Robotics laboratories and small textile workshops want to study and automate the folding of shirts. One hand cannot do it: a hem has to be held at two places and laid over without dragging. We want to sell them, from our catalogue, a complete folding station with two robot arms and a table.

The station must pick one layer of cloth off the table by its edge, carry it over and lay it flat. Users will also fit tools of their own, so each arm needs the usual tool face. A person works beside it: the front and both sides of the table stay open. If power fails, the arms must stay up with their load, yet someone who is trapped must be able to push them away. Each hand carries a small depth camera, and a third camera needs a place above the table. One person sets up each arm. The control boxes are a separate job; they give each arm 24 V and a serial bus.

| Target or limit | Value |
|---|---|
| Stations a year | 500 |
| Load at each tool face, besides the gripper | 3.5 kg |
| Speed of every joint | 180°/s |
| Reach from the middle of an arm's foot, hand pointing down at the table | 650 mm or more |
| Return to a taught point | within 0.5 mm |
| Width of other objects that a hand must take | up to 65 mm |
| One fold, from rest to rest | 10 s or less |
| One arm as carried, with gripper | 17 kg or less |
| Supply, both arms | 24 V DC, 1,000 W at most |
| Tool face | ISO 9409-1-50-4-M6 |
| Hand camera | 42 × 42 × 23 mm, two M3 threads 20 mm apart in its back |
| Third camera's height above the table | 600 mm or more |
| Table: our stock one, on castors, not drilled | 1,524 × 820 × 20 mm, top at 730 mm, 27 kg |

## Design

**Where two arms can stand on a light table**

The cloth needs the middle of the table and people need three of its sides, so everything stands at the rear edge. Arms hung from an overhead frame would leave the table clear, but its posts would close the sides. I stand both arms on the table, 762 mm apart, with their axes 78 mm in from the rear edge.

Six joints can place a hand, but then the elbow's place is settled too. In a fold both hands work close together while the hem turns through almost 180°. A seventh joint, a roll in the upper arm, lets me swing the elbows outward with the hands still.

The upper arm is 293 mm and the forearm 342.5 mm. The elbow's offsets of 52.5 and 77.5 mm put the hanging forearm's axis 130 mm in front of the upper arm's, so the two pass each other. Stretched, shoulder to wrist is 298 + 351 = 649 mm. The wrist's 76 mm offset brings a downward-pointing hand to about 725 mm.

The table may not be drilled, so each foot is bolted to an 8 mm aluminium plate held by two C-clamps. A stretched arm asks about (72 − 12) / (2 × 0.082) = 366 N of each; they give 2.5 kN. The table itself is the weaker partner. It rights itself with about 27 × 9.81 × 0.325 − 2 = 84 N m at most, and I count on 82. Two loaded arms stretched out behind it would ask 144. The controllers therefore keep wrists and tools in front of the rear edge and limit acceleration to 300°/s². Each rear leg also needs a clamped-on outrigger in case software fails, its length and the leg's strength to be worked out for both loaded arms braking behind the table.

**What the joints carry**

The worst case is a straight, level arm with 3.5 kg in its fingers. At the shoulder the payload takes 3.5 × 9.81 × 0.95 = 33 N m, the gripper 7, and the arm's own 8 kg at about 0.4 m another 31. I carry 72 N m. On the same basis J3 holds 42, J4 36, and J5 and J6 about 13. J1 only accelerates: 5.4 kg m² × 5.2 rad/s² = 28 N m. J7 sees only what hangs off its axis.

A planetary gearhead with 5 arcminutes of play would let the fingers wander 1.4 mm at 0.95 m, so I use strain wave reducers, 100 to 1:

| Joints | Reducer | Rated / peak |
|---|---|---|
| J1, J2 | size 20 | 52 / 107 N m |
| J3 to J5 | size 17 | 31 / 70 N m |
| J6, J7 | size 14 | 10 / 36 N m |

J2, J3, J4 and J6 exceed their rating at full stretch, though J2 holds only two thirds of its peak. Accelerating upward there brings it to about 100 N m, which is close. A size 25 would need about 85 mm for its ring, and the link's pilot is 84. Reducer life under constant full load stays open: it has to be worked out from the maker's limits for average torque, and if it is too short, I must ask the buyer for less load at full stretch.

At 180°/s the motors turn at 3,000 rpm. With 0.06 N m/A that makes 19 V of back EMF, which leaves 5 V of the 24 to drive current. J2 holds on 72 / 100 / 0.06 = 12 A, and lifts on 17 A at 70% efficiency.

Each joint is one module that is built and tried on the bench: reducer, frameless motor, brake, encoders and driver board round a hollow shaft. An encoder on the output gives the absolute angle within one turn. The supply leads and an RS-485 pair run through a 10 mm bore, because leads outside would wrap up on joints that turn ±360°. They are gripped on both sides of each joint, so twist doesn't reach a plug.

**Staying up, yet giving way**

A plain friction brake for J2 would need a coil that overcomes 140 N of spring for as long as the arm works. I drop a 4 mm pin between three teeth on the motor shaft instead; its spring gives about 0.6 N. The pin falls 1.6 mm in 3.2 ms, and at full speed the gap passes in 86° / 18,000°/s = 4.8 ms. The joint can sink about 1° before a tooth arrives.

The toothed wheel sits in a slip clutch: 2 × 0.35 × 140 N × 11.6 mm = 1.1 N m, or 110 N m at J2. That holds the 72 and lets a dead arm be pushed away. The push is heavy: 350 N at 0.31 m from J2's axis, and more where it also has to lift the load. At table height its 350 × 0.73 = 256 N m would tip the table first. Each control box therefore needs a battery and a release button in reach, so that the motors carry the arm while it is pushed. The boxes are a separate job, so the battery's size and the button's place have to be settled there. A moving arm runs on. The rotor adds about 0.0001 × 100² = 1 kg m² to the arm's 5.4, and a clutch set 5% low and worn by 0.1 mm gives 110 × 0.95 × 0.93 = 97 N m. From full speed with full load, J2 could then slip by 6.4 × 3.14² / 2 / (97 − 72) = 1.26 rad, or 72°, less whatever the reducer's friction takes off. A powered stop at 300°/s² takes 180² / 2 / 300 = 54°, so the battery must also brake the arm, unless a test shows a shorter run-on. Lining wear of 0.1 mm takes about 7% off the clutch.

**Picking up one layer**

Suction leaks through knitted cloth, and needles mark it. I use two soft fingers that come down 21 mm apart, press 1 mm into the cloth and gather a pleat. Jaws on slides would put their guides in the lint, so each finger rides on a parallelogram of 55 mm links with plain bushes. The TPU blades lean in 3.5°, so the tips meet first and are sprung 4 mm each. At an estimated 2.4 N/mm that is 9.6 N, or about 8 after bush play.

One worm drives a bronze wheel on each inner link. Its lead angle of 4.4° holds the grip without power if friction in the greased mesh stays above tan 4.4° × cos 20° = 0.07; if a test shows less, the motor needs a brake. The rated 2 N m, shared by two links, gives 1 / 0.055 = 18 N a finger. With rubber at a friction of 0.6 that holds 2 × 0.6 × 18 = 22 N, about 2.2 kg at rest. Swung up with 5 m/s² and a twofold margin, it is 22 / (9.81 + 5) / 2 = 0.7 kg. Heavier objects need a shape to hook under, or another tool.

**Making 500 stations**

Each link shape is needed 1,000 times a year. I cast the links in A356 in gravity dies over sand cores, treat them to T6 and machine the seats. Sand cores allow closed, curved housings with 3.7 mm walls, which the mass limit asks for. J1's neck, which a stretched arm bends with 72 N m, sees about 4 MPa. Lifting with 100 N m, and with fourfold for the screw holes, that is 22, and such castings bear about 60 in fatigue. The gripper's halves are cast too.

Sleeves, output hubs, rotor shafts and tool flange are turned aluminium; cranks and inner links are milled. Covers, wrist caps, harness saddles and fingers are moulded. The camera holder is printed in PETG, with supports under its hood. Reducers, motors, bearings, solenoids, connectors, clamps and the telescopic camera pole are bought.

Assembly runs from the base outward. Each module's leads are plugged in outside the link's mouth, then the module is seated on its pin and screwed radially; silver bands cover the screws. The closed gripper goes onto its adapter with a quarter turn, and comes off the same way. Modules come out in reverse order. The hand cameras' USB cables stay outside under straps, and must be unplugged for whole turns of the roll joints.

**Check against the brief**

The model below still lacks the outriggers, batteries and buttons; all of them hold up its release.

- Volume: the processes suit 500 stations; capacity is to be tested.
- 3.5 kg at the tool face: the drives hold it below their peaks, but above the rating at four joints. Reducer life is to be worked out and tested. The gripper misses it by friction alone, at about 2.2 kg at rest and 0.7 kg in motion: may heavier objects be left to other tools?
- 180°/s: to be tested under load; the reducers are rated at 2,000 rpm, not 3,000.
- Reach: met, about 723 mm with the shut tips on the table.
- Return within 0.5 mm: to be tested.
- Objects 65 mm wide: met, the tips open to 77 mm.
- One fold: planned at 7.6 s. At 6.7 s a few moves would ask more than 300°/s²: J6, turning 21° in 0.5 s, at least 4 × 21 / 0.5² = 336. To be tested, as is the picking of a single layer.
- Mass: met, about 15 kg of 17 with base plate and camera. Setting an arm up alone is to be tried.
- Supply: met by the control boxes' limit of 500 W an arm.
- Tool face and hand camera: met, with four M6 on a 50 mm circle, and a 42.6 mm hood with two screws 20 mm apart.
- Third camera: met. The pole ends in a plain Ø22 tube at 740 mm, so a bought clamp with a ball head holds the camera, its seat 745 mm above the table.
- Table: met, nothing is drilled. Standing firm if software fails is missed until the outriggers are worked out: two loaded arms stretched out behind it ask 144 N m of its 82, and would tip it. With full load on both arms, braking together at the rear, its front feet could lift briefly without the outriggers.
- Open front and sides: met. Safe contact with the person there isn't shown: a stretched hand can move at 0.95 × 3.14 = 3 m/s, so the control boxes must limit speed and force, and the blow has to be measured.
- Power failure: holding the load is met at the joints, J2 with 97 N m against 72, after a joint at rest has sunk by about 1°; the gripper's own hold is to be tested; from full speed J2 could run on by up to about 72° first, against the 54° of a powered stop; its true run-on is to be tested. Pushing an arm away at 350 N or more is missed until the batteries are in; the push left then is to be tested.

The joints' end stops are in software only, and the encoders can't tell one turn from the next. The control boxes must keep count of the turns when power fails, or a joint could overwind its leads.

design.py (build123d, millimetres) builds the pieces and their assembly, and ends with product, the parts list, where each made piece names the folder of its shop programs. Part 1 of 4:

FILE: design.py
"""Two seven-axis arms with linkage grippers on a table: a station that folds shirts."""
import math
from functools import cache
from types import SimpleNamespace as Sizes

from build123d import *


# ---------------------------------------------------------------- station
SIDES = ("left", "right")
POSE = {"left": (0.5, -11.5, 0, 60.5, 0, 75, 0), "right": (1, -9, 0, 55.5, 0, 66.5, 0)}
TABLE_W, TABLE_D, TABLE_T, TABLE_H = 1524, 820, 20, 730
LEG_D, LEG_TOP, LEG_FOOT, CASTOR_D = 38, (575, 290), (692, 325), 70
POST_D, POST_X, POST_Y, POST_FOOT_D, POST_FOOT_H = 50, 457, 255, 42, 215
POLE_Y, POLE_TUBES, POLE_COLLAR_H = -30, ((28, 347), (25, 655), (22, 740)), 28  # diameter and top of each tube
CAMERA_CLAMP_Z, CAMERA_CLAMP_H, CAMERA_CLAMP_REACH = 710, 20, 40  # its foot above the table, its ring's height, and how far in front of the pole the camera sits
BASE_SPAN, BASE_Y = 762, -78
PLATE_W, PLATE_BACK, PLATE_FRONT, PLATE_T = 184, 76, 57, 8
TONGUE_W, TONGUE_L = 122, 9
SLOT_W, SLOT_L, SLOT_INSET = 8, 30, 12
CLAMP_Y, CLAMP_X, CLAMP_H, CLAMP_T = 75, -16, 36, 14
CLOTH_T, FOLD_Y, FOLD_ANGLE, BUTTONS = 2, -405, 179, [(24, -616), (22, -650)]
SHIRT = ((-70, -143), (-102, -368), (-122, -471), (-188, -435), (-212, -488), (-248, -496), (-248, -525), (-137, -666), (-91, -689), (-62, -736),
         (72, -750), (100, -703), (222, -714), (243, -586), (187, -552), (225, -414), (262, -212))
COLLAR = ((-86, -686), (-60, -732), (70, -746), (96, -703), (64, -640), (22, -672), (56, -716), (-48, -706), (14, -672), (-29, -631))

# ---------------------------------------------------------------- axes, in the zero pose: x forward, y to the arm's left, z up from the foot
SHOULDER_H, UPPER_ARM_L, FOREARM_L, FLANGE_L = 267, 293, 342.5, 97
ELBOW_OFFSET, FOREARM_OFFSET, WRIST_OFFSET = 52.5, 77.5, 76
ELBOW_Z = SHOULDER_H + UPPER_ARM_L
FOREARM_X = ELBOW_OFFSET + FOREARM_OFFSET
WRIST_Z = ELBOW_Z - FOREARM_L
TOOL_X, TOOL_Z = FOREARM_X + WRIST_OFFSET, WRIST_Z - FLANGE_L
RANGES = ((-360, 360), (-118, 120), (-360, 360), (-11, 225), (-360, 360), (-97, 180), (-360, 360))
RATIO, SPEED, PAYLOAD = 100, 180, 3.5
TORQUE_CONSTANT = 0.06  # N m/A of every joint's winding: 19 V of back EMF at full speed, which leaves 5 of the 24 for the current
# The table stands free and rights itself with 82 N m, so the control boxes keep wrists and tools in front of its rear edge and limit the acceleration (deg/s2)
WORKSPACE, ACCELERATION = [[-TABLE_W / 2, -TABLE_D, TABLE_H], [TABLE_W / 2, 0, TABLE_H + 800]], 300

# ---------------------------------------------------------------- fits and screws
SLIP, BOND, PRESS, LEAD_IN = 0.04, 0.05, 0.055, 0.5  # on the diameter; the chamfer on spigots and bores
DOWEL_OVER = 0.012  # a ground dowel of 5 m6, over its reamed hole
DOWEL_PLAY, DOWEL_TRAVEL = 0.02, 1  # where a pilot or a first dowel centres a piece, the dowel that clocks it enters a slot: this much wider, and longer toward that centre
# Dowels, bushes and lip seals are sold oversize, and bearing journals are k5: these press fits are drawn line to line
# Cap screws are class 12.9. Screws go in with medium thread locker, except those of the side covers: it would crack their ABS.
PITCH = {2: 0.4, 2.5: 0.45, 3: 0.5, 4: 0.7, 5: 0.8, 6: 1, 12: 1, 20: 1}
CLEAR = {2: 2.4, 2.5: 2.9, 3: 3.4, 4: 4.5, 5: 5.5, 6: 6.6}
CAP_HEAD = {2: 3.8, 2.5: 4.5, 3: 5.5, 4: 7, 5: 8.5, 6: 10}
SUNK_HEAD = {2: 4.48, 2.5: 5.6, 3: 6.72, 4: 8.96, 5: 11.2}
KEY = {2: 1.5, 2.5: 2, 3: 2.5, 4: 3, 5: 4, 6: 5}

# ---------------------------------------------------------------- joint modules; z = 0 is the reducer's seat and +z its output
NECK_L, NECK_STEP, NECK_INSIDE, NECK_SUNK = 12, 1.9, 4, 0.3
GEAR_FLANGE_T, OUTPUT_Z, OUTPUT_PILOT, OUTPUT_DOWEL_PROUD, ROLLER_Z, TEETH_W = 8, 11, 2, 4, -4, 7
HUB_Z, HUB_COLLAR, HUB_WEB, HUB_RIM = OUTPUT_Z - OUTPUT_PILOT, 5, 4, 7
HUB_END = HUB_Z + HUB_COLLAR + NECK_L
SCREWS_A_RING = 6
LOCATOR_D, LOCATOR_L, LOCATOR_Z, LOCATOR_PROUD, LOCATOR_SLOT = 4, 8, 3, 2.7, 5.5  # a pin in each pilot enters a slot in the link's neck, so the link goes on one way only
TUBE_D, TUBE_BORE, SHAFT_BORE, NOSE_D, NOSE_L, JOURNAL_D, SHAFT_SHOULDER_D = 12, 10, 13, 16, 6, 17, 19.5
TUBE_END, TUBE_PITCH, TUBE_THREAD_L, TUBE_FLANGE, TUBE_SLOT = OUTPUT_Z - 2, 0.5, 6, (15, 1), (3, 1.2)  # the slot takes a DIN 5264 blade 2.5 x 14
BEARING_D, BEARING_W, BEARING_LIP_D, SEAL_D, SEAL_W, SPRING_T, BEARING_FIT = 26, 5, 23, 22, 3, 0.7, 0.02  # ball bearing 6803: pressed in at the front; at the rear it floats on the wave washer
CORD_D, CORD_ROOM, TUBE_BUSH_D, TUBE_BUSH_L, TUBE_BUSH_DEEP = 1.5, (2, 1.2), 14, 6, 14  # the O-ring is squeezed 20%; the bush lies beyond the brake hub's press fit
FRONT_PLATE_T, FRONT_RIM_T, FRONT_HUB_D, FRONT_PLAY, REAR_WALL, AIR_GAP, ROTOR_OVER = 9, 5, 32, 0.1, 7, 0.6, 2
RETAINER_GROOVE, RETAINER_EDGE, RETAINER_T, RETAINER_B, RETAINER_GAP = (27, 0.6), 0.9, 0.5, 1.7, 4.5  # a lugless ring for a 26 bore, behind the front bearing; the plate's hub runs on past it
ROTOR_COLLAR_T = 1.2

# ---------------------------------------------------------------- brake, encoders and board of a module; z runs back from the sleeve's rear wall
REAR_BOSS_D, REAR_BOSS_H, BRAKE_ROOM_D = 60, 9, 33
BRAKE_D, BRAKE_ROOT_D, BRAKE_T, BRAKE_TEETH, TOOTH_TURN, BRAKE_PLAY = 32, 26.4, 2, 3, 17, 0.25  # TOOTH_TURN: from a tooth's middle to the pin that lies against it
CLUTCH_D, LINING_D, LINING_T, LINING_PLAY, CLUTCH_SPRING_H, SHIM_T, CLUTCH_FIT_L = 20, 26, 0.8, 0.5, 1.5, 0.5, 6
PRESSURE_PLATE_T, KEYWAY_W, KEYWAY_DEEP = 0.5, 3, 6.5  # the plate's two tabs slide in a slot across the hub
WAVES, WAVE_SQUEEZE, NEST_GAP = 3, 1.4, 0.02  # of a clutch spring; each module has its own number of nested turns, strip and force
CIRCLIP_GROOVE, CIRCLIP_T, CIRCLIP_B, CIRCLIP_LUG, CIRCLIP_GAP = (19, 1.3), 1.2, 2.6, 4, 3.6  # DIN 471, 20 x 1.2
SOLENOID_D, SOLENOID_L, SOLENOID_R, SOLENOID_SEAT, SOLENOID_TURN = 15, 9, 22.5, -2.5, 270
SOLENOID_EAR, SOLENOID_EAR_W, SOLENOID_EAR_T = (25.5, 9.8), 5, 1.5
PIN_D, PIN_Z, PIN_STROKE, PIN_CLEAR, PIN_BUSH_D, PIN_BUSH_L = 4, 5.4, 1.6, 0.4, 5.5, 6
PLUNGER_D, PLUNGER_L, PLUNGER_STOP = 6, 4.8, SOLENOID_R + 0.5
# The clutch is stacked from the wall of the circlip's groove that the spring loads.
CLUTCH_FOOT, CIRCLIP_Z = BEARING_W - REAR_WALL, 0.4
SHIM_Z = CIRCLIP_Z + CIRCLIP_T
PRESSURE_PLATE_Z = SHIM_Z + SHIM_T + CLUTCH_SPRING_H
BRAKE_Z = PRESSURE_PLATE_Z + PRESSURE_PLATE_T + LINING_T
# Both rings are multipole, so that their fields die out within a few millimetres and neither reaches the other's chip.
# The motor's has ten pole pairs, like the rotor, and gives the commutation angle; the output's has a master and a nonius track and gives the absolute joint angle.
MOTOR_RING, MOTOR_RING_Z, RING_T, RING_DISC_T = (36, 44), 10.4, 2, 1
OUTPUT_RING_D, OUTPUT_RING_Z, OUTPUT_TRACKS = 30, (10.9, 12.7), (26.1, 18.9)
PILLAR_R, PILLAR_H, PILLAR_TURNS, DRIVER_TURNS = 25.5, 5, (90, 210, 330), (30, 150, 225, 315)
BOARD_D, BOARD_HOLE, BOARD_T, BOARD_SCREW_HOLE, BOARD_Z = 60, 11, 1.6, 2.7, REAR_BOSS_H + PILLAR_H
HEAT_PAD, HEAT_PAD_R, HEAT_PAD_TURNS = (6, 12, 6), 26.2, (52, 128)  # squeezed to the pillars' height, beside the bridge
SOCKET_R, SOCKET_W, SOLDER_PLAY = 26, 5.4, 0.1
PHASE_TURN, PHASE_PINS, PHASE_HOLE, PHASE_D, SENSOR_PIN, SENSOR_PITCH = 90, (5.5, 1.5, -2.5), 1.8, 1.6, -6.2, 2
MOTOR_PLUG_L, MOTOR_PLUG_H, LEAD_SLOT_W, LEAD_SLOT_R, LEAD_SLOT_DEEP = 16, 6, 18, 15.5, REAR_BOSS_H + REAR_WALL + 0.5
POWER_PITCH, POWER_HOLE, POWER_PINS, POWER_PLUG, POWER_SOCKET_H = 6.5, 4, (3, 2.5), (7, 13, 5), 4  # the pins differ, so the plug goes in one way only
LATCH_W, LATCH_T, LATCH_BARB, LATCH_NOSE, LATCH_PLAY = 4, 0.7, 0.4, 1.5, 0.1
BUS_PLUG, BRAKE_PLUG, BRAKE_PITCH = (19.5, -10), (-10.3, -25.2), 1.5  # supply and bus come in at -x and go on at +x
SIGNAL_PITCH, WIRE_D, BUS_D, WIRE_BEND, WIRE_LANE, WIRE_LOOP = 2, 2.6, 2.2, 8, 2.7, 10
SADDLE_TURNS, SADDLE_H, SADDLE_T, SADDLE_FOOT_D, SADDLE_WAIST, SADDLE_SHOULDER = DRIVER_TURNS[:2], 5, 1.8, 5.4, 8, 0.8
BAND_T, BAND_GAP, BAND_SEAM, BAND_SCREW_TURN, RING_PLAY, RING_SCREW_TURN = 1.5, 0.4, 0.2, 30, 0.1, 300


def module(name, **sizes):
    m = Sizes(name=name, **sizes)
    m.neck_d, m.pilot_d, m.gear_d = m.skin - 2 * NECK_STEP, m.skin - 10, m.motor + 2
    m.waist_d, m.gear_pcd = max(m.gear_d + 6, BOARD_D), (m.pilot_d + m.gear_d) / 2
    m.oring_d = m.gear_d - 2 * CORD_ROOM[0]
    m.gear_turn = m.clock - 180 / m.screws  # clock: the first radial screw, turned to where a driver passes the next link
    m.plate_z = -m.depth - FRONT_PLAY
    m.retainer_z = m.plate_z - FRONT_PLATE_T - RETAINER_GROOVE[1]
    m.stack_z = m.plate_z - FRONT_PLATE_T - 2 - ROTOR_OVER - m.stack
    m.wall_z = m.stack_z - m.winding - 1
    m.rear_z = m.wall_z - REAR_WALL
    m.rear = Pos(0, 0, m.rear_z) * Rot(180, 0, 0)
    m.shoulder_z = -m.collar - NECK_L
    m.winding_r = (m.gap_d / 2 + 1.3, m.motor / 2 - m.rim)
    return m


LARGE = module("20", skin=94, flange=88, collar=2, depth=26, teeth_d=50.8, output_d=58, output_pcd=46, screw=4, motor=70, stack=18, winding=5, gap_d=51, rotor_bore=40, rim=2,
               screws=12, clock=30, locator=30, clutch_spring=(2, 0.35, 140), motor_torque=1.25, rated=52, peak=107, motor_grams=(161, 110, 112), gear_grams=(290, 250, 260, 40, 70))
MEDIUM = module("17", skin=86, flange=80, collar=2, depth=25, teeth_d=43.2, output_d=50, output_pcd=40, screw=3, motor=60, stack=13, winding=4.5, gap_d=43, rotor_bore=33, rim=1.8,
                screws=12, clock=7.5, locator=30, clutch_spring=(2, 0.3, 90), motor_torque=0.65, rated=31, peak=70, motor_grams=(88, 72, 66), gear_grams=(200, 200, 180, 28, 50))
SMALL = module("14", skin=75, flange=68, collar=6, depth=20, teeth_d=35.6, output_d=42, output_pcd=32, screw=3, motor=50, stack=8, winding=4, gap_d=35, rotor_bore=26, rim=1.6,
               screws=6, clock=30, locator=15, clutch_spring=(1, 0.3, 45), motor_torque=0.25, rated=10, peak=36, motor_grams=(40, 43, 33), gear_grams=(120, 150, 130, 18, 34))
MODULES = (LARGE, LARGE, MEDIUM, MEDIUM, MEDIUM, SMALL, SMALL)

# ---------------------------------------------------------------- links
# The link castings are solution treated and aged to T6 before they are machined.
WALL, COVER_WALL = 3.7, 2.4
CROWN_R, RING_POINTS, SECTIONS_A_STATION = 300, 36, 4
FOOT_D, FOOT_T, FOOT_PCD, FOOT_TURNS, BASE_H, BASE_SOCKET_Z, BASE_BOSS = 126, 10, 110, range(0, 360, 72), 115, 32, (30, 49)  # the socket lies between the two rear screws
BOSS_EDGE = 0.5  # the chamfer round the socket's boss
FOOT_FILLET, FOOT_SEAM, ZERO_MARK = 1.5, (1.6, 0.5), (2.5, 0.5)  # width and depth of the seam round the column; cutter and depth of the notch at J1's zero
SHOULDER = Sizes(d=LARGE.skin, mouth=35, back=-55, dome=42, fillet=10, foot=-112, top=0,
                 rows=[(0, -47, 47, 94), (0, -47, 47, 94), (0, -47, 40, 88), (0, -48, 27, 76), (0, -50, 14, 62), (0, -52, 4, 54), (0, -52, 0, 48), (0, -44, -8, 32)],
                 stations=[(52, -112, 0), (52, -92, 0), (46, -72, 0), (36, -56, 3), (35, -52, 22), (35, -51, 44), (35, -51, 66), (35, -51, 90)])
UPPER_ARM = Sizes(d=LARGE.skin, pot_d=MEDIUM.skin, tube_d=88, top=47, dome=25, pitch_x=0, pitch_z=-103, mouth=75, inner=79, outer=(113, 120), edge=17, fillet=8, seam=104)
ELBOW = Sizes(d=MEDIUM.skin, mouth=-23, back=68, dome=36, fillet=10, foot=-103, top=9,
              rows=[(-ELBOW_OFFSET, -43, 43, 86), (-52, -42, 43, 86), (-46, -31, 47, 82), (-31, -10, 55, 72), (-15, 6, 63, 60), (-5, 10, 66, 54), (0, 10, 65, 46), (0, 18, 56, 30)],
              stations=[(-48, -103, 0), (-44, -83, 0), (-32, -63, 0), (-20, -50, 3), (-20, -48, 22), (-22, -48, 44), (-23, -48, 66), (-23, -48, 90)])
FOREARM = Sizes(d=MEDIUM.skin, pot_d=MEDIUM.skin, tube_d=85, top=45.5, dome=34, pitch_x=-FOREARM_OFFSET, pitch_z=-90, mouth=63, inner=66, outer=(97, 104), edge=15, fillet=8, seam=90)
LOWER_ARM = Sizes(d=SMALL.skin, mouth=-17, back=-84, dome=22, fillet=8, foot=-167, top=-2,
                  rows=[(0, -43, 43, 86), (0, -43, 43, 86), (0, -46, 34, 85), (0, -54, 3, 81), (0, -64, -29, 75), (0, -73, -42, 68), (0, -80, -47, 64), (0, -84, -50, 62),
                        (0, -85, -51, 61), (0, -85, -51, 58), (0, -82, -51, 50), (0, -74, -54, 30)],
                  stations=[(48, -167, 0), (48, -148, 0), (40, -129, 0), (10, -110, 0), (-10, -91, 0), (-22, -72, 0), (-28, -55, 3), (-30, -46, 21), (-29, -45, 45), (-24, -44, 69), (-17, -44, 90)])
WRIST = Sizes(d=SMALL.skin, mouth=-4, back=54, dome=26, draft=1, stretch=36, fade=30, top=31, edge=17, foot=-33.5, side_seat=49.5, top_seat=30.5, pocket_d=69.2, web=4)
CAP_D, CAP_H, CAP_HOLE, CAP_WALL = 49, 3, 42, 1.6
CAP_LIP, CAP_BEAD, CAP_PLAY, CAP_TABS, CAP_TAB_W, CAP_TAB_T, CAP_TAB_L = 3, 0.3, 0.1, 4, 6, 0.9, 5  # the caps snap in by tabs
RIM_NOTCH_W, RIM_NOTCH_H, RIM_NOTCH_FROM = 6, 0.7, 20  # clears the gate's scar on a cover, which stands up to 0.5 proud, and takes a prying blade
RIM_TRIM_W, RIM_TRIM_L, RIM_TRIM_DEEP = 70, 15, 3  # leaves a land where the upper forearm's wall runs out at a flat angle under its cover
STRINGER_W, STRINGER_L = 9, 64
BAR_W, BAR_T, COVER_SCREW_SPAN, COVER_WELL_D, COVER_FLOOR = 10, 8, 40, 6.2, 2

LINK_AT = (Pos(), Pos(0, 0, SHOULDER_H), Pos(0, 0, SHOULDER_H - UPPER_ARM.pitch_z), Pos(ELBOW_OFFSET, 0, ELBOW_Z),
           Pos(FOREARM_X, 0, ELBOW_Z + FOREARM.pitch_z) * Rot(180, 0, 0), Pos(FOREARM_X, 0, WRIST_Z) * Rot(0, 180, 0), Pos(FOREARM_X, 0, WRIST_Z), Pos(TOOL_X, 0, TOOL_Z))
# Each module in its own link: the link's shoulder, the way of the axis, and the side that the harness comes from.
SEATS = (((0, 0, BASE_H), (0, 0, 1), (0, 1, 0)), ((0, SHOULDER.mouth, 0), (0, 1, 0), (0, 0, -1)), ((0, 0, UPPER_ARM.top), (0, 0, 1), (0, 1, 0)),
         ((0, ELBOW.mouth, 0), (0, -1, 0), (0, 0, -1)), ((0, 0, FOREARM.top), (0, 0, 1), (0, 1, 0)), ((0, LOWER_ARM.mouth, 0), (0, 1, 0), (0, 0, -1)),
         ((WRIST_OFFSET, 0, WRIST.foot), (0, 0, -1), (-1, 0, 0)))
JOINT_AT = [link * Plane(at, x_dir=side, z_dir=way).location * Pos(0, 0, -m.shoulder_z) for link, (at, way, side), m in zip(LINK_AT, SEATS, MODULES)]

# ---------------------------------------------------------------- tool head; the flange is ISO 9409-1-50-4-M6
TOOL_FACE_Z = FLANGE_L + WRIST.foot + SMALL.shoulder_z
TOOL_FLANGE_T, SPIGOT_D, SPIGOT_H, RECESS_D, RECESS_H, TOOL_PCD, TOOL_DOWEL = 10, 63, 3, 31.5, 6, 50, 6
HEAD_BORE, HEAD_PCD, HEAD_END, TOOL_SOCKET_Z, TOOL_BOARD_D = 62, 69, TOOL_FACE_Z - TOOL_FLANGE_T, 26.5, 60
HEAD_FLOOR, SOCKET_H, PLUG_L, PLUG_ELBOW, NUT_D, NUT_FLUTES = 5, 10, 36, (0, -20, 25), 14.5, 12
HEAD_OVAL, HEAD_OVAL_DEEP, HEAD_OVAL_TURN = (15, 5), 1.5, 155
HEAD_DOWEL_TURN, TOOL_BUS_PLUG = 30, (-19.5, 11)

# ---------------------------------------------------------------- gripper; linkage sizes are (out from the tool axis, down from the flange)
ADAPTER_D, ADAPTER_RIM, ADAPTER_T = 75, 2.5, 5
ADAPTER_BOSS_D, ADAPTER_H, ADAPTER_COLLAR, COLLAR_GROOVE, ADAPTER_SCREW = 62, 15.5, (66, 13), (66.6, 3), (8, 9.5)
GROOVE_TOP = SLIP - ADAPTER_COLLAR[1]
LUG_SPAN, BAYONET_TURN, LUG_CUTTER, GAP_CUTTER, CASE_LEAD_IN, LOCK_PIN = 60, 90, 8, 12, 1, (5, 12)
LUG_PATH_R, GAP_PATH_R, LUG_FLOOR = (ADAPTER_BOSS_D + LUG_CUTTER) / 2 - 0.1, (COLLAR_GROOVE[0] - GAP_CUTTER) / 2, 0.5 - ADAPTER_COLLAR[1]
CRANK_PIVOT, LINK_PIVOT, LINK_L, LINK_OPEN, LINK_SWING = (35, 59), (20, 74), 55, 51, (-2.5, 45.2)
LINK_W, LINK_T, FORK_W, TONGUE_T, CRANK_ELBOW, CRANK_FORK, LINK_WEB = 12, 14, 6.2, 6, (46, -18), 7.5, (15.5, 36)
CRANK_WEB_FROM = 6  # the web between a crank's cheeks ends square, 1.3 thick
PIVOT_D, PIVOT_L, BUSH_D, BUSH_L, WHEEL_DOWEL_R = 4, 26, 6, 6, 8
GEAR_MODULE, WHEEL_TEETH, WORM_PITCH_D, WORM_L, WORM_HUB_D, WORM_TIP_D, BACKLASH = 1, 27, 12.9, 16, 10, 5, 0.12
WORM_LEAD, WORM_HELIX = math.pi * GEAR_MODULE, math.degrees(math.atan(GEAR_MODULE / WORM_PITCH_D))
GRIP_MOTOR_D, GRIP_MOTOR_L, GRIP_MOTOR_Z, GRIP_MOTOR_PILOT, GRIP_MOTOR_PCD, GRIP_SHAFT_D = 32, 30, 46, 16, 23, 4
FRAME_W, FRAME_T, FRAME_BACK, FRAME_LUG, WORM_BEARING = 22, 5, 20, (88, 95.5), (16, 5)
CASE = ((44, ADAPTER_T, 7), (52, 44, 60), (52, 84, 25), (42, 101, 8))  # corners of one side, with their radii
CASE_TOP_T, CASE_T, CASE_SLOPE_Z, CASE_WALL, CASE_DRAFT, CASE_EDGE = 36, 24, (15, 38), 3, 3, 3
CASE_SCREWS, CASE_GRIP, CASE_SLOT, FRAME_SCREWS = ((37.5, 12), (44, 40)), 18, (7, 51, 7.2), (60, 80)
CASE_LEDGE, CASE_DOWEL_D, CASE_DOWEL_L, CASE_DOWEL_DEEP = 14, 5, 6, 3.7
GRIP_BOARD, GRIP_BOARD_Z, GRIP_BOARD_X, GRIP_BOARD_SCREW = (72, 24), 30, -19.5, 31
CARRIER_SPAN = tuple(a - b for a, b in zip(CRANK_PIVOT, LINK_PIVOT))
TANG, FINGER_SCREWS, FINGER_T, FACING_T = (6, 12, 28), (14, 23), 20, 1
FINGER = ((-13, 10), (4, 10), (10, 3), (15, 3), (15, 30), (10, 50), (1.5, 72), (-9.5, 95), (-13, 95))
# The blades lean inward, so the tips meet first and are sprung 4 mm each at the end of the stroke: 8 N on one layer of shirt cloth, 13 N on a 4 mm pleat
TOE_IN, TOE_FROM = 3.5, FINGER[4][1]
FINGER_SLOTS, SLOT_FIRST, SLOT_PITCH, SLOT_H, SLOT_FAN, FINGER_WALL, MOULD_DRAFT = 12, 14.5, 5.7, 3.2, 3.6, 2.2, 0.7
HOLDER_W, HOLDER_Z, HOLDER_T, HOLDER_SCREWS = 100, (42, 92), 6, ((43, 55), (43, 80))
BRACKET_W, BRACKET_WINDOW = 26, (24, 12)
CAMERA_W, CAMERA_H, CAMERA_R, CAMERA_SCREW_SPAN, HOOD_WALL, HOOD_PLAY = 42, 23, 6, 20, 3, 0.3
HOOD_AT = Pos(94, 0, -62) * Rot(0, 27, 0)
LINKAGE_AT = [Rot(0, 0, turn) * Plane((0, 0, 0), x_dir=(0, 1, 0), z_dir=(-1, 0, 0)).location for turn in (0, 180)]
STRAP_W, STRAP_T, USB_D, USB_PLUG, GROMMET_D = 10, 1.5, 5, (21, 17, 12), 8
CLIP_FOOT, CLIP_H, CLIP_EYE, CLIP_T, STRAP_LAP = 12, 12, 10, 1.2, 45
TIE_W, TIE_T, TIE_HEAD, TIES = 2.5, 1, 4.5, {"left": (-9, 9), "right": (-9,)}
GROMMET_AT = Plane((0, 48.6, -25), z_dir=(0, 39, 7)).location


# ================================================================ sculpted bodies
# A form is a function that tells how far a point lies outside it. Links are lofted through sections of blended forms.
def smooth(t):
    t = min(max(t, 0), 1)
    return t * t * (3 - 2 * t)


def round_edge(a, b, edge):
    return math.hypot(max(a + edge, 0), max(b + edge, 0)) + min(max(a, b) + edge, 0) - edge


def barrel(back, way, d, edge, crown=math.inf):
    """A cylinder that runs from the middle of its back face along way, with a rounded back edge."""
    def form(x, y, z):
        x, y, z = x - back[0], y - back[1], z - back[2]
        along = x * way[0] + y * way[1] + z * way[2]
        off = math.sqrt(abs(x * x + y * y + z * z - along * along))
        return round_edge(off - d / 2, off * off / (2 * crown) - along, edge)
    return form


def side_arm(d0, far, d1, y0, outer, edge):
    """A crowned flat arm from a round end on the y axis to another at far (x, z); it reaches from y0 to the outer y of each end."""
    def form(x, y, z):
        t = min(max((x * far[0] + z * far[1]) / (far[0] ** 2 + far[1] ** 2), 0), 1)
        off, y1 = math.hypot(x - t * far[0], z - t * far[1]), outer[0] + (outer[1] - outer[0]) * smooth(t)
        return round_edge(off - (d0 + (d1 - d0) * t) / 2, abs(y - (y0 + y1) / 2) - (y1 - y0) / 2 + off * off / (2 * CROWN_R), edge)
    return form


def eased(rows, t):
    """The row at t (0 to the number of rows less one) on the quadratic spline that the rows control."""
    k = min(max(round(t), 1), len(rows) - 2)
    s = min(max(t - k, -0.5), 0.5)
    return [b + (c - a) / 2 * (t - k) + (a - 2 * b + c) * (0.125 + s * (t - k - s / 2)) for a, b, c in zip(*rows[k - 1:k + 2])]


def throat(z0, z1, rows):
    """Level ellipses at even steps from z0 to z1: rows of (x of the middle, y from, y to, width in x)."""
    def form(x, y, z):
        t = (min(z, z1) - z0) / (z1 - z0) * (len(rows) - 1)
        rise = []
        for mid, y0, y1, width in (eased(rows, t + 0.01), eased(rows, t)):
            a, b = max(width / 2, 1), max((y1 - y0) / 2, 1)
            u, v = (x - mid) / a, (y - (y0 + y1) / 2) / b
            rise.append(math.hypot(u, v) + 1e-9)
        lean = (rise[0] - rise[1]) / max(rise[1], 1) * 100 * (len(rows) - 1) / (z1 - z0)
        return round_edge((rise[1] - 1) / math.hypot(u / a / rise[1], v / b / rise[1], lean, 1e-6), z - z1, 0)
    return form


def blend(first, second, radius):
    """Both forms, with a rolling-ball fillet where they meet."""
    def normal(f, x, y, z, here):
        n = (f(x + 0.05, y, z) - here, f(x, y + 0.05, z) - here, f(x, y, z + 0.05) - here)
        return [c / (math.hypot(*n) + 1e-12) for c in n]

    def form(x, y, z):
        a, b = first(x, y, z), second(x, y, z)
        u, v = radius - a, radius - b
        if u > 0 and v > 0 and abs(min(a, b)) < radius + WALL:
            c = min(max(sum(p * q for p, q in zip(normal(first, x, y, z, a), normal(second, x, y, z, b))), 0), 0.999)
            if u > c * v and v > c * u:
                return radius - math.sqrt((u * u + v * v - 2 * c * u * v) / (1 - c * c))
        return min(a, b)
    return form


def surface_point(form, start, way):
    (x, y, z), (dx, dy, dz) = tuple(start), tuple(way.normalized())
    far = step = 0
    while far < 150 and (depth := -form(x + dx * far, y + dy * far, z + dz * far)) > 0:
        step = min(max(depth, 0.3), 4)
        far += step
    for _ in range(10):
        step /= 2
        far += step if form(x + dx * far, y + dy * far, z + dz * far) < 0 else -step
    return Vector(x + dx * far, y + dy * far, z + dz * far)


def sections(form, middle, stations):
    """Rings of points round a form, on planes that fan about the inside of each bend.
    A station is (x, y, z of the plane's hinge, its angle from +y toward +z, its twist about y, where the ring starts)."""
    rings, middle = [], Vector(middle)
    for k in range(SECTIONS_A_STATION * (len(stations) - 1) + 1):
        x, y, z, angle, twist, start = eased(stations, k / SECTIONS_A_STATION)
        u, v = Vector(1, 0, 0).rotate(Axis.Y, twist), Vector(0, 1, 0).rotate(Axis.X, angle).rotate(Axis.Y, twist)
        middle -= u.cross(v) * (middle - Vector(x, y, z)).dot(u.cross(v))
        spans = []
        for way in (v, u, v, u):
            a, b = surface_point(form, middle, way), surface_point(form, middle, -way)
            middle, spans = (a + b) / 2, [a - b, *spans]
        turns = [math.radians(360 * n / RING_POINTS + start) for n in range(RING_POINTS)]
        rings.append([surface_point(form, middle, spans[0] * math.cos(t) + spans[1] * math.sin(t)) for t in turns])
    return rings


def through(rings):
    """The loft through rings of points."""
    def arc(ring, start, count):
        at = lambda n: ring[n % len(ring)]
        ways = [(at(n + 1) - at(n - 1)) * 2 / 3 - (at(n + 2) - at(n - 2)) / 12 for n in (start, start + count)]
        pace = 1 + start / count
        return Edge.make_spline([at(start + n) for n in range(count + 1)], [w / pace for w in ways], parameters=[n * pace for n in range(count + 1)], scale=False)
    third = len(rings[0]) // 3
    return Solid.make_loft([Wire([arc(ring, k * third, third) for k in range(3)]) for ring in rings])


def swan_neck(s):
    """A throat that rises from a roll joint into the back of the next joint's barrel, which lies along y through the origin."""
    way = math.copysign(1, s.mouth - s.back)
    form = blend(barrel((0, s.back, 0), (0, way, 0), s.d, s.dome), throat(s.foot, s.top, s.rows), s.fillet)
    return form, (s.rows[0][0], 0, s.foot), [(0, y, z, 90 + way * (90 - angle), 0, 0) for y, z, angle in s.stations]


def crank(s):
    """A side arm on a pitch joint, a cross tube along y through the origin, and a roll joint's pot along z."""
    span = math.hypot(s.pitch_x, s.pitch_z)
    stub = barrel((s.pitch_x, s.outer[1] - 6, s.pitch_z), (0, -1, 0), s.d, s.edge)
    arm = blend(side_arm(s.tube_d, (s.pitch_x, s.pitch_z), s.d, s.inner, s.outer, s.edge), stub, s.inner - s.mouth)
    pipe, end = barrel((0, 4 - s.pot_d / 2, 0), (0, 1, 0), s.tube_d, s.tube_d / 2), barrel((0, s.outer[0] - 6, 0), (0, -1, 0), s.tube_d, s.edge)
    tube = blend(lambda *p: max(pipe(*p), end(*p)), barrel((0, 0, -s.tube_d / 2), (0, 0, 1), s.pot_d, s.dome, CROWN_R / 2), s.top - s.tube_d / 2)
    twist, corner = math.degrees(math.atan2(-s.pitch_x, -s.pitch_z)), s.pot_d / 2 + 3
    hinge = lambda reach, y, angle: (s.pitch_x * reach / span, y, s.pitch_z * reach / span, angle, twist)
    near, beyond = s.tube_d / 2 + 8, span - s.d / 2 - 5
    stations = [(0, corner, s.top, angle, 0) for angle in (180, 204, 225, 246)]
    stations += [(0, corner + 1, s.top, 270, twist / 6), (0, (corner + s.mouth) / 2 - 2, 0, 270, twist * 5 / 6), hinge(near, s.mouth - 5, 260), hinge(near, s.mouth - 4, 240)]
    stations += [hinge(near, s.mouth - 3, 212), hinge((near + beyond) / 2, s.mouth - 2, 180), hinge(beyond, s.mouth, 148), hinge(beyond, s.mouth, 124)]
    stations += [hinge(beyond, s.mouth, 106), hinge(beyond, s.mouth, 90)]
    return blend(arm, tube, s.fillet), (0, 0, s.top), [(*row, -row[4]) for row in stations]


def teardrop(s, wall):
    """Rings along y: the round cap on the wrist's pitch axis, drawn out toward the barrel of the tool roll."""
    rings, first, bend = [], s.mouth + wall, s.back - s.dome
    levels = [(first + (bend - first) * k / 7, s.d / 2 - wall) for k in range(7)]
    levels += [(bend + (s.dome - wall) * math.sin(a), s.d / 2 - s.dome + (s.dome - wall) * math.cos(a)) for a in (math.radians(9 * k) for k in range(10))]
    for y, r in levels:
        r -= (y - s.mouth) * math.tan(math.radians(s.draft))
        stretch = s.stretch * smooth((s.back - y - wall) / s.fade)
        turns = [2 * math.pi * (n + 0.5) / (2 * RING_POINTS) for n in range(2 * RING_POINTS)]
        rings.append([Vector(r * math.cos(t) + stretch * smooth(math.cos(t)), y, r * math.sin(t)) for t in turns])
    return rings


@cache
def skin(link, wall=0):
    """The outer body of a link, or the room inside a wall."""
    if link == 6:
        return through(teardrop(WRIST, wall))
    kind, sizes = {1: (swan_neck, SHOULDER), 2: (crank, UPPER_ARM), 3: (swan_neck, ELBOW), 4: (crank, FOREARM), 5: (swan_neck, LOWER_ARM)}[link]
    form, middle, stations = kind(sizes)
    return through(sections(lambda *p: form(*p) + wall, middle, stations))


# ================================================================ sketches and holes
def polar(r, angle, z=0):
    return Vector(r * math.cos(math.radians(angle)), r * math.sin(math.radians(angle)), z)


def ring_turns(count=SCREWS_A_RING, first=0):
    return [first + 360 * k / count for k in range(count)]


def chamfered(profile):
    """Corners (diameter, z) of a turned section; a third number chamfers that corner."""
    corners, out = [Vector(c[0] / 2, c[1]) for c in profile], []
    for k, (corner, p) in enumerate(zip(profile, corners)):
        out += [p + (corners[n % len(corners)] - p).normalized() * corner[2] for n in (k - 1, k + 1)] if len(corner) > 2 else [p]
    return [(p.X, p.Y) for p in out]


def half_section(profile):
    return Face(Wire.make_polygon([(r, 0, z) for r, z in chamfered(profile)]))


def annulus(inner, outer, z0, z1):
    return half_section([(inner, z0), (outer, z0), (outer, z1), (inner, z1)])


def outline(corners, plane=Plane.XY):
    """A face through corners (x, y); a third number rounds that corner."""
    points, runs = [Vector(c[0], c[1]) for c in corners], []
    for k, (corner, p) in enumerate(zip(corners, points)):
        runs.append(rounded(points[k - 1], p, points[(k + 1) % len(points)], corner[2]) if len(corner) > 2 else (p,))
    edges = []
    for run, after in zip(runs, runs[1:] + runs[:1]):
        edges += [Edge.make_three_point_arc(*run)] if len(run) > 1 else []
        edges += [Edge.make_line(run[-1], after[0])] if (run[-1] - after[0]).length > 1e-6 else []
    return plane * Face(Wire(edges))


def rounded(before, corner, after, radius):
    """Start, middle and end of the arc that rounds a corner."""
    a, b = (before - corner).normalized(), (after - corner).normalized()
    half = math.radians(a.get_angle(b)) / 2
    return corner + a * radius / math.tan(half), corner + (a + b).normalized() * (radius / math.sin(half) - radius), corner + b * radius / math.tan(half)


def rod(start, end, d):
    return Solid.make_cylinder(d / 2, (Vector(end) - Vector(start)).length, Plane(start, z_dir=Vector(end) - Vector(start)))


def hole(at, way, d, depth, tap=None, tap_depth=0, sink=None, head=None, ream=False):
    """A drilled hole; depth is to the drill's shoulder, sink a countersink's diameter, head a counterbore's diameter and depth."""
    return Sizes(at=Vector(at), way=Vector(way).normalized(), d=d, depth=depth, tap=tap, tap_depth=tap_depth, sink=sink, head=head, ream=ream)


def tapped(at, way, size, depth):
    return hole(at, way, round(size - PITCH[size], 2), depth + 2 * PITCH[size], tap=size, tap_depth=depth)


def countersunk(at, way, size, depth, sunk=0):
    return hole(at, way, CLEAR[size], depth, sink=SUNK_HEAD[size] + 2 * sunk)


def counterbored(at, way, size, depth, head_depth):
    return hole(at, way, CLEAR[size], depth, head=(math.ceil(2 * CAP_HEAD[size] + 0.9) / 2, head_depth))


def carried(place, point, way=None):
    at = (place * Pos(point)).position
    return at if way is None else (at, (place * Pos(way)).position - place.position)


def holes_at(place, holes):
    return [Sizes(**{**vars(h), **dict(zip(("at", "way"), carried(place, h.at, h.way)))}) for h in holes]


def drilled(holes):
    """The solids that a list of holes takes away."""
    cutters = []
    for h in holes:
        mouth = h.tap or h.d
        wall = [(h.sink + 1, -0.5), (mouth, (h.sink - mouth) / 2)] if h.sink else [(h.head[0], -0.5), h.head, (mouth, h.head[1])] if h.head else [(mouth, -0.5)]
        wall += [(mouth, h.tap_depth), (h.d, h.tap_depth)] if h.tap else []
        section = half_section([(0, -0.5), *wall, (h.d, h.depth), (0, h.depth + 0.3 * h.d)])
        cutters.append(Plane(h.at, z_dir=h.way).location * Solid.revolve(section, 360, Axis.Z))
    return cutters


def dowel_slot(at, way, along, d, depth):
    """The mouth, way and depth of a slot for a dowel of diameter d."""
    with BuildSketch(Plane(at, x_dir=along, z_dir=way), mode=Mode.PRIVATE) as mouth:
        SlotCenterToCenter(DOWEL_TRAVEL, d + DOWEL_PLAY)
    return Sizes(mouth=mouth.sketch.face(), way=Vector(way), depth=depth)


def slotted(slot):
    """The solid that a dowel's slot takes away."""
    return Solid.extrude(slot.mouth, slot.way * slot.depth)


def turned(profile, holes=()):
    with BuildPart() as piece:
        revolve(half_section(profile), Axis.Z)
        if holes:
            add(drilled(holes), mode=Mode.SUBTRACT)
    return piece.part


UP, DOWN, STANDING = Vector(0, 0, 1), Vector(0, 0, -1), (Align.CENTER, Align.CENTER, Align.MIN)


# ================================================================ joint module, made pieces
def gear_screws(m, z):
    return [polar(m.gear_pcd / 2, a, z) for a in ring_turns(m.screws, m.gear_turn)]


def output_screws(m, z):
    """The dowel stands at 90 degrees, between two of them."""
    return [polar(m.output_pcd / 2, a, z) for a in ring_turns(m.screws, 90 + 180 / m.screws)]


def lead_spot(r, across):
    """A lead of the motor, seen on the sleeve's rear face."""
    return polar(r, PHASE_TURN) + polar(across, PHASE_TURN + 90)


def power_pins():
    """Plus and return of a supply socket."""
    return [Vector(0, way * POWER_PITCH / 2) for way in (-1, 1)]


SUPPLY_IN_AT, SUPPLY_OUT_AT = (Rot(0, 0, turn) * Pos(-SOCKET_R, 0, 0) for turn in (0, 180))
MOTOR_SOCKET_AT = Rot(0, 0, PHASE_TURN) * Pos(SOCKET_R, 0, 0)


def locator_hole(m, turn, z):
    return hole(polar(m.pilot_d / 2, turn, z), -polar(1, turn), LOCATOR_D, HUB_RIM + 2, ream=True)


def solenoid_screws():
    return [Vector(SOLENOID_EAR[0], side * SOLENOID_EAR[1], SOLENOID_SEAT) for side in (-1, 1)]


def sleeve_profile(m):
    pilot, pilot_end, room = m.pilot_d - SLIP, m.shoulder_z - NECK_INSIDE - 1, m.motor - m.rim
    step, seat, end = m.plate_z - FRONT_RIM_T, m.wall_z - BEARING_W - SPRING_T, m.rear_z - REAR_BOSS_H
    waist = [(REAR_BOSS_D, m.rear_z), (m.waist_d, m.rear_z, LEAD_IN)] * (m.waist_d > REAR_BOSS_D)
    return [(BEARING_LIP_D, m.rear_z), (BRAKE_ROOM_D, m.rear_z), (BRAKE_ROOM_D, end, 0.3), (REAR_BOSS_D, end, 0.3), *waist,
            (m.waist_d, pilot_end - 3), (pilot, pilot_end), (pilot, -m.collar), (m.flange, -m.collar), (m.flange, 0, 0.3),
            (m.gear_d, 0, LEAD_IN), (m.gear_d, step), (m.motor + BOND, step, 0.3), (m.motor + BOND, m.stack_z), (room, m.stack_z), (room, m.wall_z),
            (BEARING_D + BEARING_FIT, m.wall_z, 0.3), (BEARING_D + BEARING_FIT, seat), (BEARING_LIP_D, seat)]


def sleeve_locator(m):
    return locator_hole(m, m.clock + m.locator, -m.collar - LOCATOR_Z)


def sleeve_holes(m):
    front = [tapped(p, DOWN, 3, 9) for p in gear_screws(m, 0)]
    rear = [tapped(polar(PILLAR_R, a, REAR_BOSS_H), DOWN, 2.5, 4.8) for a in DRIVER_TURNS] + [tapped(p.rotate(Axis.Z, SOLENOID_TURN), DOWN, 2, 5.5) for p in solenoid_screws()]
    rear.append(hole(polar(SOLENOID_R, SOLENOID_TURN, PIN_Z), -polar(1, SOLENOID_TURN), PIN_BUSH_D, PIN_BUSH_L + 2, ream=True))
    radial = [tapped(polar(m.pilot_d / 2, a, -m.collar - NECK_L / 2), -polar(1, a), m.screw, 9) for a in ring_turns(first=m.clock)]
    return front + holes_at(m.rear, rear) + radial + [sleeve_locator(m)]


def make_sleeve(m):
    """Carries stator, rear bearing, bearing plate and reducer in bores of one chucking.
    Its rear boss guides the brake pin and takes the board's heat; it has a flat for the solenoid and a slot that the motor's plug passes."""
    with BuildPart() as sleeve:
        revolve(half_section(sleeve_profile(m)), Axis.Z)
        with BuildSketch(Plane(m.rear).offset(SOLENOID_SEAT)):
            with PolarLocations(SOLENOID_R, 1, SOLENOID_TURN):
                Rectangle(m.waist_d, m.waist_d, align=(Align.MIN, Align.CENTER))
        extrude(amount=REAR_BOSS_H - SOLENOID_SEAT, mode=Mode.SUBTRACT)
        with BuildSketch(Plane(m.rear).offset(REAR_BOSS_H)):
            with PolarLocations(LEAD_SLOT_R + m.waist_d / 2, 1, PHASE_TURN):
                SlotOverall(m.waist_d, LEAD_SLOT_W)
        extrude(amount=-LEAD_SLOT_DEEP, mode=Mode.SUBTRACT)
        add(drilled(sleeve_holes(m)), mode=Mode.SUBTRACT)
    return sleeve.part


def bearing_plate_profile(m):
    """Before the retaining ring's groove is cut."""
    front, back, rim, groove = m.plate_z, m.retainer_z - RETAINER_EDGE, m.plate_z - FRONT_RIM_T, -m.depth - CORD_ROOM[1]
    seat = m.plate_z - FRONT_PLATE_T + BEARING_W
    return [(BEARING_D - BEARING_FIT, back, 0.3), (FRONT_HUB_D, back, LEAD_IN), (FRONT_HUB_D, rim), (m.gear_d - SLIP, rim, LEAD_IN), (m.gear_d - SLIP, groove),
            (m.oring_d, groove), (m.oring_d, front, 0.2), (SEAL_D, front, LEAD_IN), (SEAL_D, seat), (BEARING_D - BEARING_FIT, seat)]


def make_bearing_plate(m):
    """Slides in; the reducer holds it on its shoulder through the O-ring, and it comes out with the shaft.
    The front bearing lies between a shoulder and a retaining ring, and so takes the wave generator's thrust both ways."""
    floor, width = RETAINER_GROOVE
    with BuildPart() as plate:
        revolve(half_section(bearing_plate_profile(m)), Axis.Z)
        revolve(annulus(SEAL_D, floor, m.retainer_z, m.retainer_z + width), Axis.Z, mode=Mode.SUBTRACT)
    return plate.part

def shaft_profile(m):
    """The seal's track is a step below the front journal, so the bearing passes it without touching. The rotor goes on from the front, up to the collar."""
    nose, end = 1 + NOSE_L - m.depth, m.rear_z - MOTOR_RING_Z
    bearing, seat, collar = m.plate_z - FRONT_PLATE_T, m.rotor_bore - SLIP, m.rotor_bore + 3
    front, back = m.stack_z + m.stack + ROTOR_OVER, m.stack_z - ROTOR_OVER
    return [(TUBE_BUSH_D, end, 0.3), (JOURNAL_D, end, LEAD_IN), (JOURNAL_D, m.wall_z), (SHAFT_SHOULDER_D, m.wall_z), (SHAFT_SHOULDER_D, back - ROTOR_COLLAR_T), (collar, back - ROTOR_COLLAR_T),
            (collar, back), (seat, back), (seat, front, LEAD_IN), (SHAFT_SHOULDER_D, front), (SHAFT_SHOULDER_D, bearing), (JOURNAL_D, bearing), (JOURNAL_D, bearing + BEARING_W - 0.3),
            (NOSE_D + PRESS, bearing + BEARING_W + LEAD_IN), (NOSE_D + PRESS, nose, LEAD_IN), (SHAFT_BORE, nose), (SHAFT_BORE, end + TUBE_BUSH_DEEP), (TUBE_BUSH_D, end + TUBE_BUSH_DEEP)]


def make_rotor_shaft(m):
    return turned(shaft_profile(m))


def cable_tube_profile(m):
    (flange, thick), end = TUBE_FLANGE, m.rear_z - OUTPUT_RING_Z[1]
    return [(TUBE_BORE, end, LEAD_IN), (flange, end, 0.2), (flange, end + thick), (TUBE_D - SLIP, end + thick), (TUBE_D - SLIP, TUBE_END, 0.3), (TUBE_BORE, TUBE_END)]


def make_cable_tube(m):
    """Turns with the output: it shields the harness from the rotor and carries the output encoder's ring against its flange.
    By the slot in that flange it is screwed into the output (M12 x 0.5) until its end seats, to 1.5 N m and with weak thread locker."""
    with BuildPart() as tube:
        revolve(half_section(cable_tube_profile(m)), Axis.Z)
        with BuildSketch(Plane(m.rear).offset(OUTPUT_RING_Z[1])):
            Rectangle(TUBE_SLOT[0], OUTPUT_RING_D)
        extrude(amount=-TUBE_SLOT[1], mode=Mode.SUBTRACT)
    return tube.part


def output_holes(m, web):
    """Screws and dowel of whatever sits on a reducer's output."""
    return [hole(p, UP, CLEAR[m.screw], web + 1) for p in output_screws(m, OUTPUT_Z)] + [hole(polar(m.output_pcd / 2, 90, OUTPUT_Z), UP, 3, web + 2, ream=True)]


def band_turns():
    return [half + a for half in (0, 180) for a in (BAND_SCREW_TURN, 180 - BAND_SCREW_TURN)]


def hub_profile(m):
    pilot, collar, room, floor = m.pilot_d - SLIP, m.skin - 2 * BAND_T, m.pilot_d - 2 * HUB_RIM, OUTPUT_Z + HUB_WEB
    return [(m.output_d + SLIP, HUB_Z, 0.3), (collar, HUB_Z, 0.3), (collar, HUB_Z + HUB_COLLAR), (pilot, HUB_Z + HUB_COLLAR), (pilot, HUB_END, LEAD_IN), (room, HUB_END, LEAD_IN),
            (room, floor), (BEARING_D, floor, LEAD_IN), (BEARING_D, OUTPUT_Z), (m.output_d + SLIP, OUTPUT_Z)]


def hub_locator(m):
    return locator_hole(m, m.clock - m.locator, HUB_Z + HUB_COLLAR + LOCATOR_Z)


def hub_holes(m):
    radial = [tapped(polar(m.pilot_d / 2, a, HUB_END - NECK_L / 2), -polar(1, a), m.screw, HUB_RIM + 2) for a in ring_turns(first=m.clock)]
    band = [tapped(polar(m.skin / 2 - BAND_T, a, HUB_Z + HUB_COLLAR / 2), -polar(1, a), 2, 6) for a in band_turns()]
    return output_holes(m, HUB_WEB) + radial + band + [hub_locator(m)]


def make_output_hub(m):
    return turned(hub_profile(m), hub_holes(m))


def brake_hub_profile():
    """Before the circlip's groove and the keyway are cut."""
    foot, collar, disc, fit = CLUTCH_FOOT, BRAKE_Z + BRAKE_T + LINING_T, MOTOR_RING_Z - RING_DISC_T, MOTOR_RING_Z - CLUTCH_FIT_L
    (inner, outer), top, body, room = MOTOR_RING, MOTOR_RING_Z, CLUTCH_D - SLIP, OUTPUT_RING_D + 2
    return [(JOURNAL_D + 0.2, foot, 0.2), (body, foot, 0.3), (body, collar), (LINING_D, collar), (LINING_D, disc), (outer, disc), (outer, top), (inner - BOND, top),
            (inner - BOND, top + 1, 0.3), (room, top + 1), (room, top), (JOURNAL_D - PRESS, top), (JOURNAL_D - PRESS, fit), (JOURNAL_D + 0.2, fit - LEAD_IN)]


def make_brake_hub():
    """Pressed on the rotor shaft against the rear bearing's inner ring. It carries the slip clutch and the motor's encoder ring."""
    floor, width = CIRCLIP_GROOVE
    with BuildPart() as hub:
        revolve(half_section(brake_hub_profile()), Axis.Z)
        revolve(annulus(floor, LINING_D, CIRCLIP_Z, CIRCLIP_Z + width), Axis.Z, mode=Mode.SUBTRACT)
        with BuildSketch(Plane.XY.offset(CLUTCH_FOOT)):
            Rectangle(LINING_D, KEYWAY_W)
        extrude(amount=KEYWAY_DEEP, mode=Mode.SUBTRACT)
    return hub.part


def pressure_plate_outline():
    with BuildSketch() as plate:
        Circle(LINING_D / 2)
        with BuildSketch(mode=Mode.SUBTRACT):
            Circle((CLUTCH_D + BRAKE_PLAY) / 2)
            with PolarLocations(JOURNAL_D / 2 + BRAKE_PLAY, 2):
                Rectangle(KEYWAY_W, KEYWAY_W - BRAKE_PLAY, align=(Align.MIN, Align.CENTER), mode=Mode.SUBTRACT)
    return plate.sketch


def make_pressure_plate():
    """Turns with the hub, so that spring, shim and circlip lie still and only the wheel slips."""
    with BuildPart() as plate:
        extrude(pressure_plate_outline(), amount=PRESSURE_PLATE_T)
    return plate.part


def brake_wheel_outline():
    flank = [Vector(d / 2, PIN_D / 2).rotate(Axis.Z, -TOOTH_TURN) for d in (BRAKE_ROOT_D - 2, BRAKE_D + 2)]
    with BuildSketch() as star:
        with PolarLocations(0, BRAKE_TEETH, SOLENOID_TURN + 180 / BRAKE_TEETH):
            add(outline([(p.X, p.Y) for p in flank] + [(p.X, -p.Y) for p in flank[::-1]]))
        Circle(BRAKE_ROOT_D / 2)
        Circle(BRAKE_D / 2, mode=Mode.INTERSECT)
        fillet([v for v in star.vertices() if any(v in edge.vertices() for edge in star.edges().filter_by(GeomType.LINE))], 0.3)
        Circle((CLUTCH_D + BRAKE_PLAY) / 2, mode=Mode.SUBTRACT)
    return star.sketch


def make_brake_wheel():
    """Without power the pin falls between two teeth: it needs 3.2 ms, and the gap is open for 4.8 ms at full speed. The flank that meets it lies along it, and can't push it out.
    The wheel then slips between its two linings at 1.1, 0.7 or 0.35 N m (sizes 20, 17, 14): at least 1.5 times what the full load asks, and under the reducer's momentary peak.
    Each clutch is set to that within 5% by the choice of its shim; 0.1 mm of wear takes 7% off."""
    with BuildPart() as wheel:
        extrude(brake_wheel_outline(), amount=BRAKE_T)
    return wheel.part


def make_round_board(d, turns, sockets, leads=()):
    """The rim has a flat at each supply socket, past which the plug's latch reaches the socket's nose."""
    leads = [*leads, (POWER_HOLE, [carried(at, p) for at in sockets for p in power_pins()])]
    with BuildPart() as board:
        with BuildSketch():
            Circle(d / 2)
            with Locations([at * Pos(SOCKET_R - BOARD_D / 2 + LATCH_BARB + LATCH_PLAY, 0) for at in sockets]):
                Rectangle(d, d, align=(Align.MAX, Align.CENTER), mode=Mode.SUBTRACT)
            Circle(BOARD_HOLE / 2, mode=Mode.SUBTRACT)
            with Locations([polar(PILLAR_R, a) for a in turns]):
                Circle(BOARD_SCREW_HOLE / 2, mode=Mode.SUBTRACT)
            for lead_d, places in leads:
                with Locations(places):
                    Circle(lead_d / 2, mode=Mode.SUBTRACT)
        extrude(amount=BOARD_T)
    return board.part


def make_driver_board():
    return make_round_board(BOARD_D, DRIVER_TURNS, (SUPPLY_IN_AT, SUPPLY_OUT_AT), [(PHASE_HOLE, [lead_spot(SOCKET_R, y) for y in PHASE_PINS])])


def make_tool_board():
    return make_round_board(TOOL_BOARD_D, PILLAR_TURNS, [SUPPLY_IN_AT])


SADDLE_AT = Pos(0, polar(PILLAR_R, SADDLE_TURNS[0]).Y, BOARD_T + SADDLE_H)
SADDLE_FEET = [(polar(PILLAR_R, a).X, 0) for a in SADDLE_TURNS]


def make_harness_saddle():
    """Spans a board's parts from one pillar to the next. The leads that come from the joint before are tied down on its waist,
    so that their twist and their spare loop pull on the pillars and not on the plugs. The origin is the middle of its top."""
    side = [(SADDLE_FEET[0][0], SADDLE_FOOT_D / 2), (2 * TIE_W, SADDLE_WAIST / 2 + SADDLE_SHOULDER), (TIE_W, SADDLE_WAIST / 2 + SADDLE_SHOULDER), (0.6 * TIE_W, SADDLE_WAIST / 2)]
    half = side + [(-x, y) for x, y in side[::-1]]
    with BuildPart() as saddle:
        with BuildSketch():
            add(outline(half + [(-x, -y) for x, y in half]))
            with Locations(SADDLE_FEET):
                Circle(SADDLE_FOOT_D / 2)
        extrude(amount=-SADDLE_T)
        with BuildSketch(Plane((0, 0, -SADDLE_T), x_dir=(1, 0, 0), z_dir=DOWN)):
            with Locations(SADDLE_FEET):
                Circle(SADDLE_FOOT_D / 2)
        extrude(amount=SADDLE_H - SADDLE_T, taper=2 * MOULD_DRAFT)
        with Locations(SADDLE_FEET):
            Hole(BOARD_SCREW_HOLE / 2)
    return saddle.part


# ================================================================ silver bands over the joints' screws
def band_holes(m):
    return [countersunk(polar(m.skin / 2, a, HUB_Z + HUB_COLLAR / 2), -polar(1, a), 2, BAND_T + 1) for a in band_turns()[:2]]


def make_band_half(m):
    with BuildPart() as band:
        revolve(Rot(0, 0, BAND_SEAM) * annulus(m.skin - 2 * BAND_T, m.skin, m.shoulder_z + BAND_GAP, HUB_END - BAND_GAP), Axis.Z, 180 - 2 * BAND_SEAM)
        add(drilled(band_holes(m)), mode=Mode.SUBTRACT)
    return band.part


def wrist_band_profile(length):
    return [(SMALL.neck_d + RING_PLAY, 0, 0.3), (SMALL.skin, 0, 0.3), (SMALL.skin, length, 0.3), (SMALL.neck_d + RING_PLAY, length, 0.3)]


WRIST_BAND_L, TOOL_BAND_L = WRIST.mouth - LOWER_ARM.mouth - 0.6, HUB_Z - SMALL.shoulder_z - 0.5


def wrist_band_holes():
    """The ring slides on by hand, and one screw at the back keeps it"""
    return [countersunk(polar(SMALL.skin / 2, RING_SCREW_TURN, NECK_L / 2), -polar(1, RING_SCREW_TURN), 2, NECK_STEP + 1)]


def make_wrist_band():
    return turned(wrist_band_profile(WRIST_BAND_L), wrist_band_holes())


def make_tool_band():
    return turned(wrist_band_profile(TOOL_BAND_L), wrist_band_holes())


# ================================================================ link castings
def necks(link):
    """Each neck of a link, in the link's own axes: z points out from the shoulder."""
    own, ends = LINK_AT[link].inverse(), [(JOINT_AT[link] * Pos(0, 0, MODULES[link].shoulder_z) * Rot(0, 0, MODULES[link].clock), MODULES[link])]
    if 0 < link < 6:
        ends.append((JOINT_AT[link - 1] * Pos(0, 0, HUB_END) * Rot(0, 0, MODULES[link - 1].clock) * Rot(180, 0, 0), MODULES[link - 1]))
    return [(own * at, m) for at, m in ends]


def neck_holes(link):
    screws = [h for at, m in necks(link) for h in holes_at(at, [countersunk(polar(m.neck_d / 2, a, NECK_L / 2), -polar(1, a), m.screw, 4.5, NECK_SUNK) for a in ring_turns()])]
    turn = RING_SCREW_TURN - SMALL.clock
    return screws + [h for at, m in necks(link) if m is SMALL for h in holes_at(at, [tapped(polar(m.neck_d / 2, turn, NECK_L / 2), -polar(1, turn), 2, 4)])]


def neck_rings(link):
    """The necks lie under the bands, each with a slot for the locating pin"""
    profile = lambda m: [(m.pilot_d, -NECK_INSIDE), (m.neck_d, -NECK_INSIDE), (m.neck_d, NECK_L, 0.3), (m.pilot_d, NECK_L, LEAD_IN)]
    slot = Solid.make_box(FOOT_D / 2, LOCATOR_D + SLIP, NECK_L, Plane((0, -(LOCATOR_D + SLIP) / 2, NECK_L - LOCATOR_SLOT)))
    return [at * (Rot(0, 0, -46) * Solid.revolve(half_section(profile(m)), 360, Axis.Z)).cut(Rot(0, 0, m.locator) * slot) for at, m in necks(link)]


def make_swan_neck(link):
    with BuildPart() as casting:
        add(skin(link))
        add(skin(link, WALL), mode=Mode.SUBTRACT)
        add(neck_rings(link))
        add(drilled(neck_holes(link)), mode=Mode.SUBTRACT)
    return casting.part


def make_shoulder():
    return make_swan_neck(1)


def make_elbow():
    return make_swan_neck(3)


def make_lower_forearm():
    return make_swan_neck(5)


def seam_plane(s):
    """The seam of a side arm, with z outward and x along the bar that its cover is screwed to"""
    return Plane((s.pitch_x / 2, s.seam, s.pitch_z / 2), x_dir=(-s.pitch_z, 0, s.pitch_x), z_dir=(0, 1, 0))


def beyond(plane):
    return plane.location * Solid.make_box(400, 400, 100, Plane((-200, -200, 0)))


def cover_bar(s):
    """The bar, and at its ends the stringers that stiffen the open side arm's rims"""
    end = (s.d + s.tube_d) / 4
    quarter = [(end, STRINGER_L / 2), (end - STRINGER_W, STRINGER_L / 2 - 14, 4), (end - STRINGER_W, BAR_W / 2, 2)]
    half = quarter + [(-x, *rest) for x, *rest in quarter[::-1]]
    plane = seam_plane(s).offset(-BAR_T)
    return Solid.extrude(outline(half + [(-x, -y, *rest) for x, y, *rest in half], plane), plane.z_dir * (BAR_T + 2))


def cover_screws(s):
    return [seam_plane(s).location * Pos(side * COVER_SCREW_SPAN / 2, 0, 0) for side in (-1, 1)]


def bar_holes(s):
    return [tapped(at.position, (0, -1, 0), 3, BAR_T + 1) for at in cover_screws(s)]
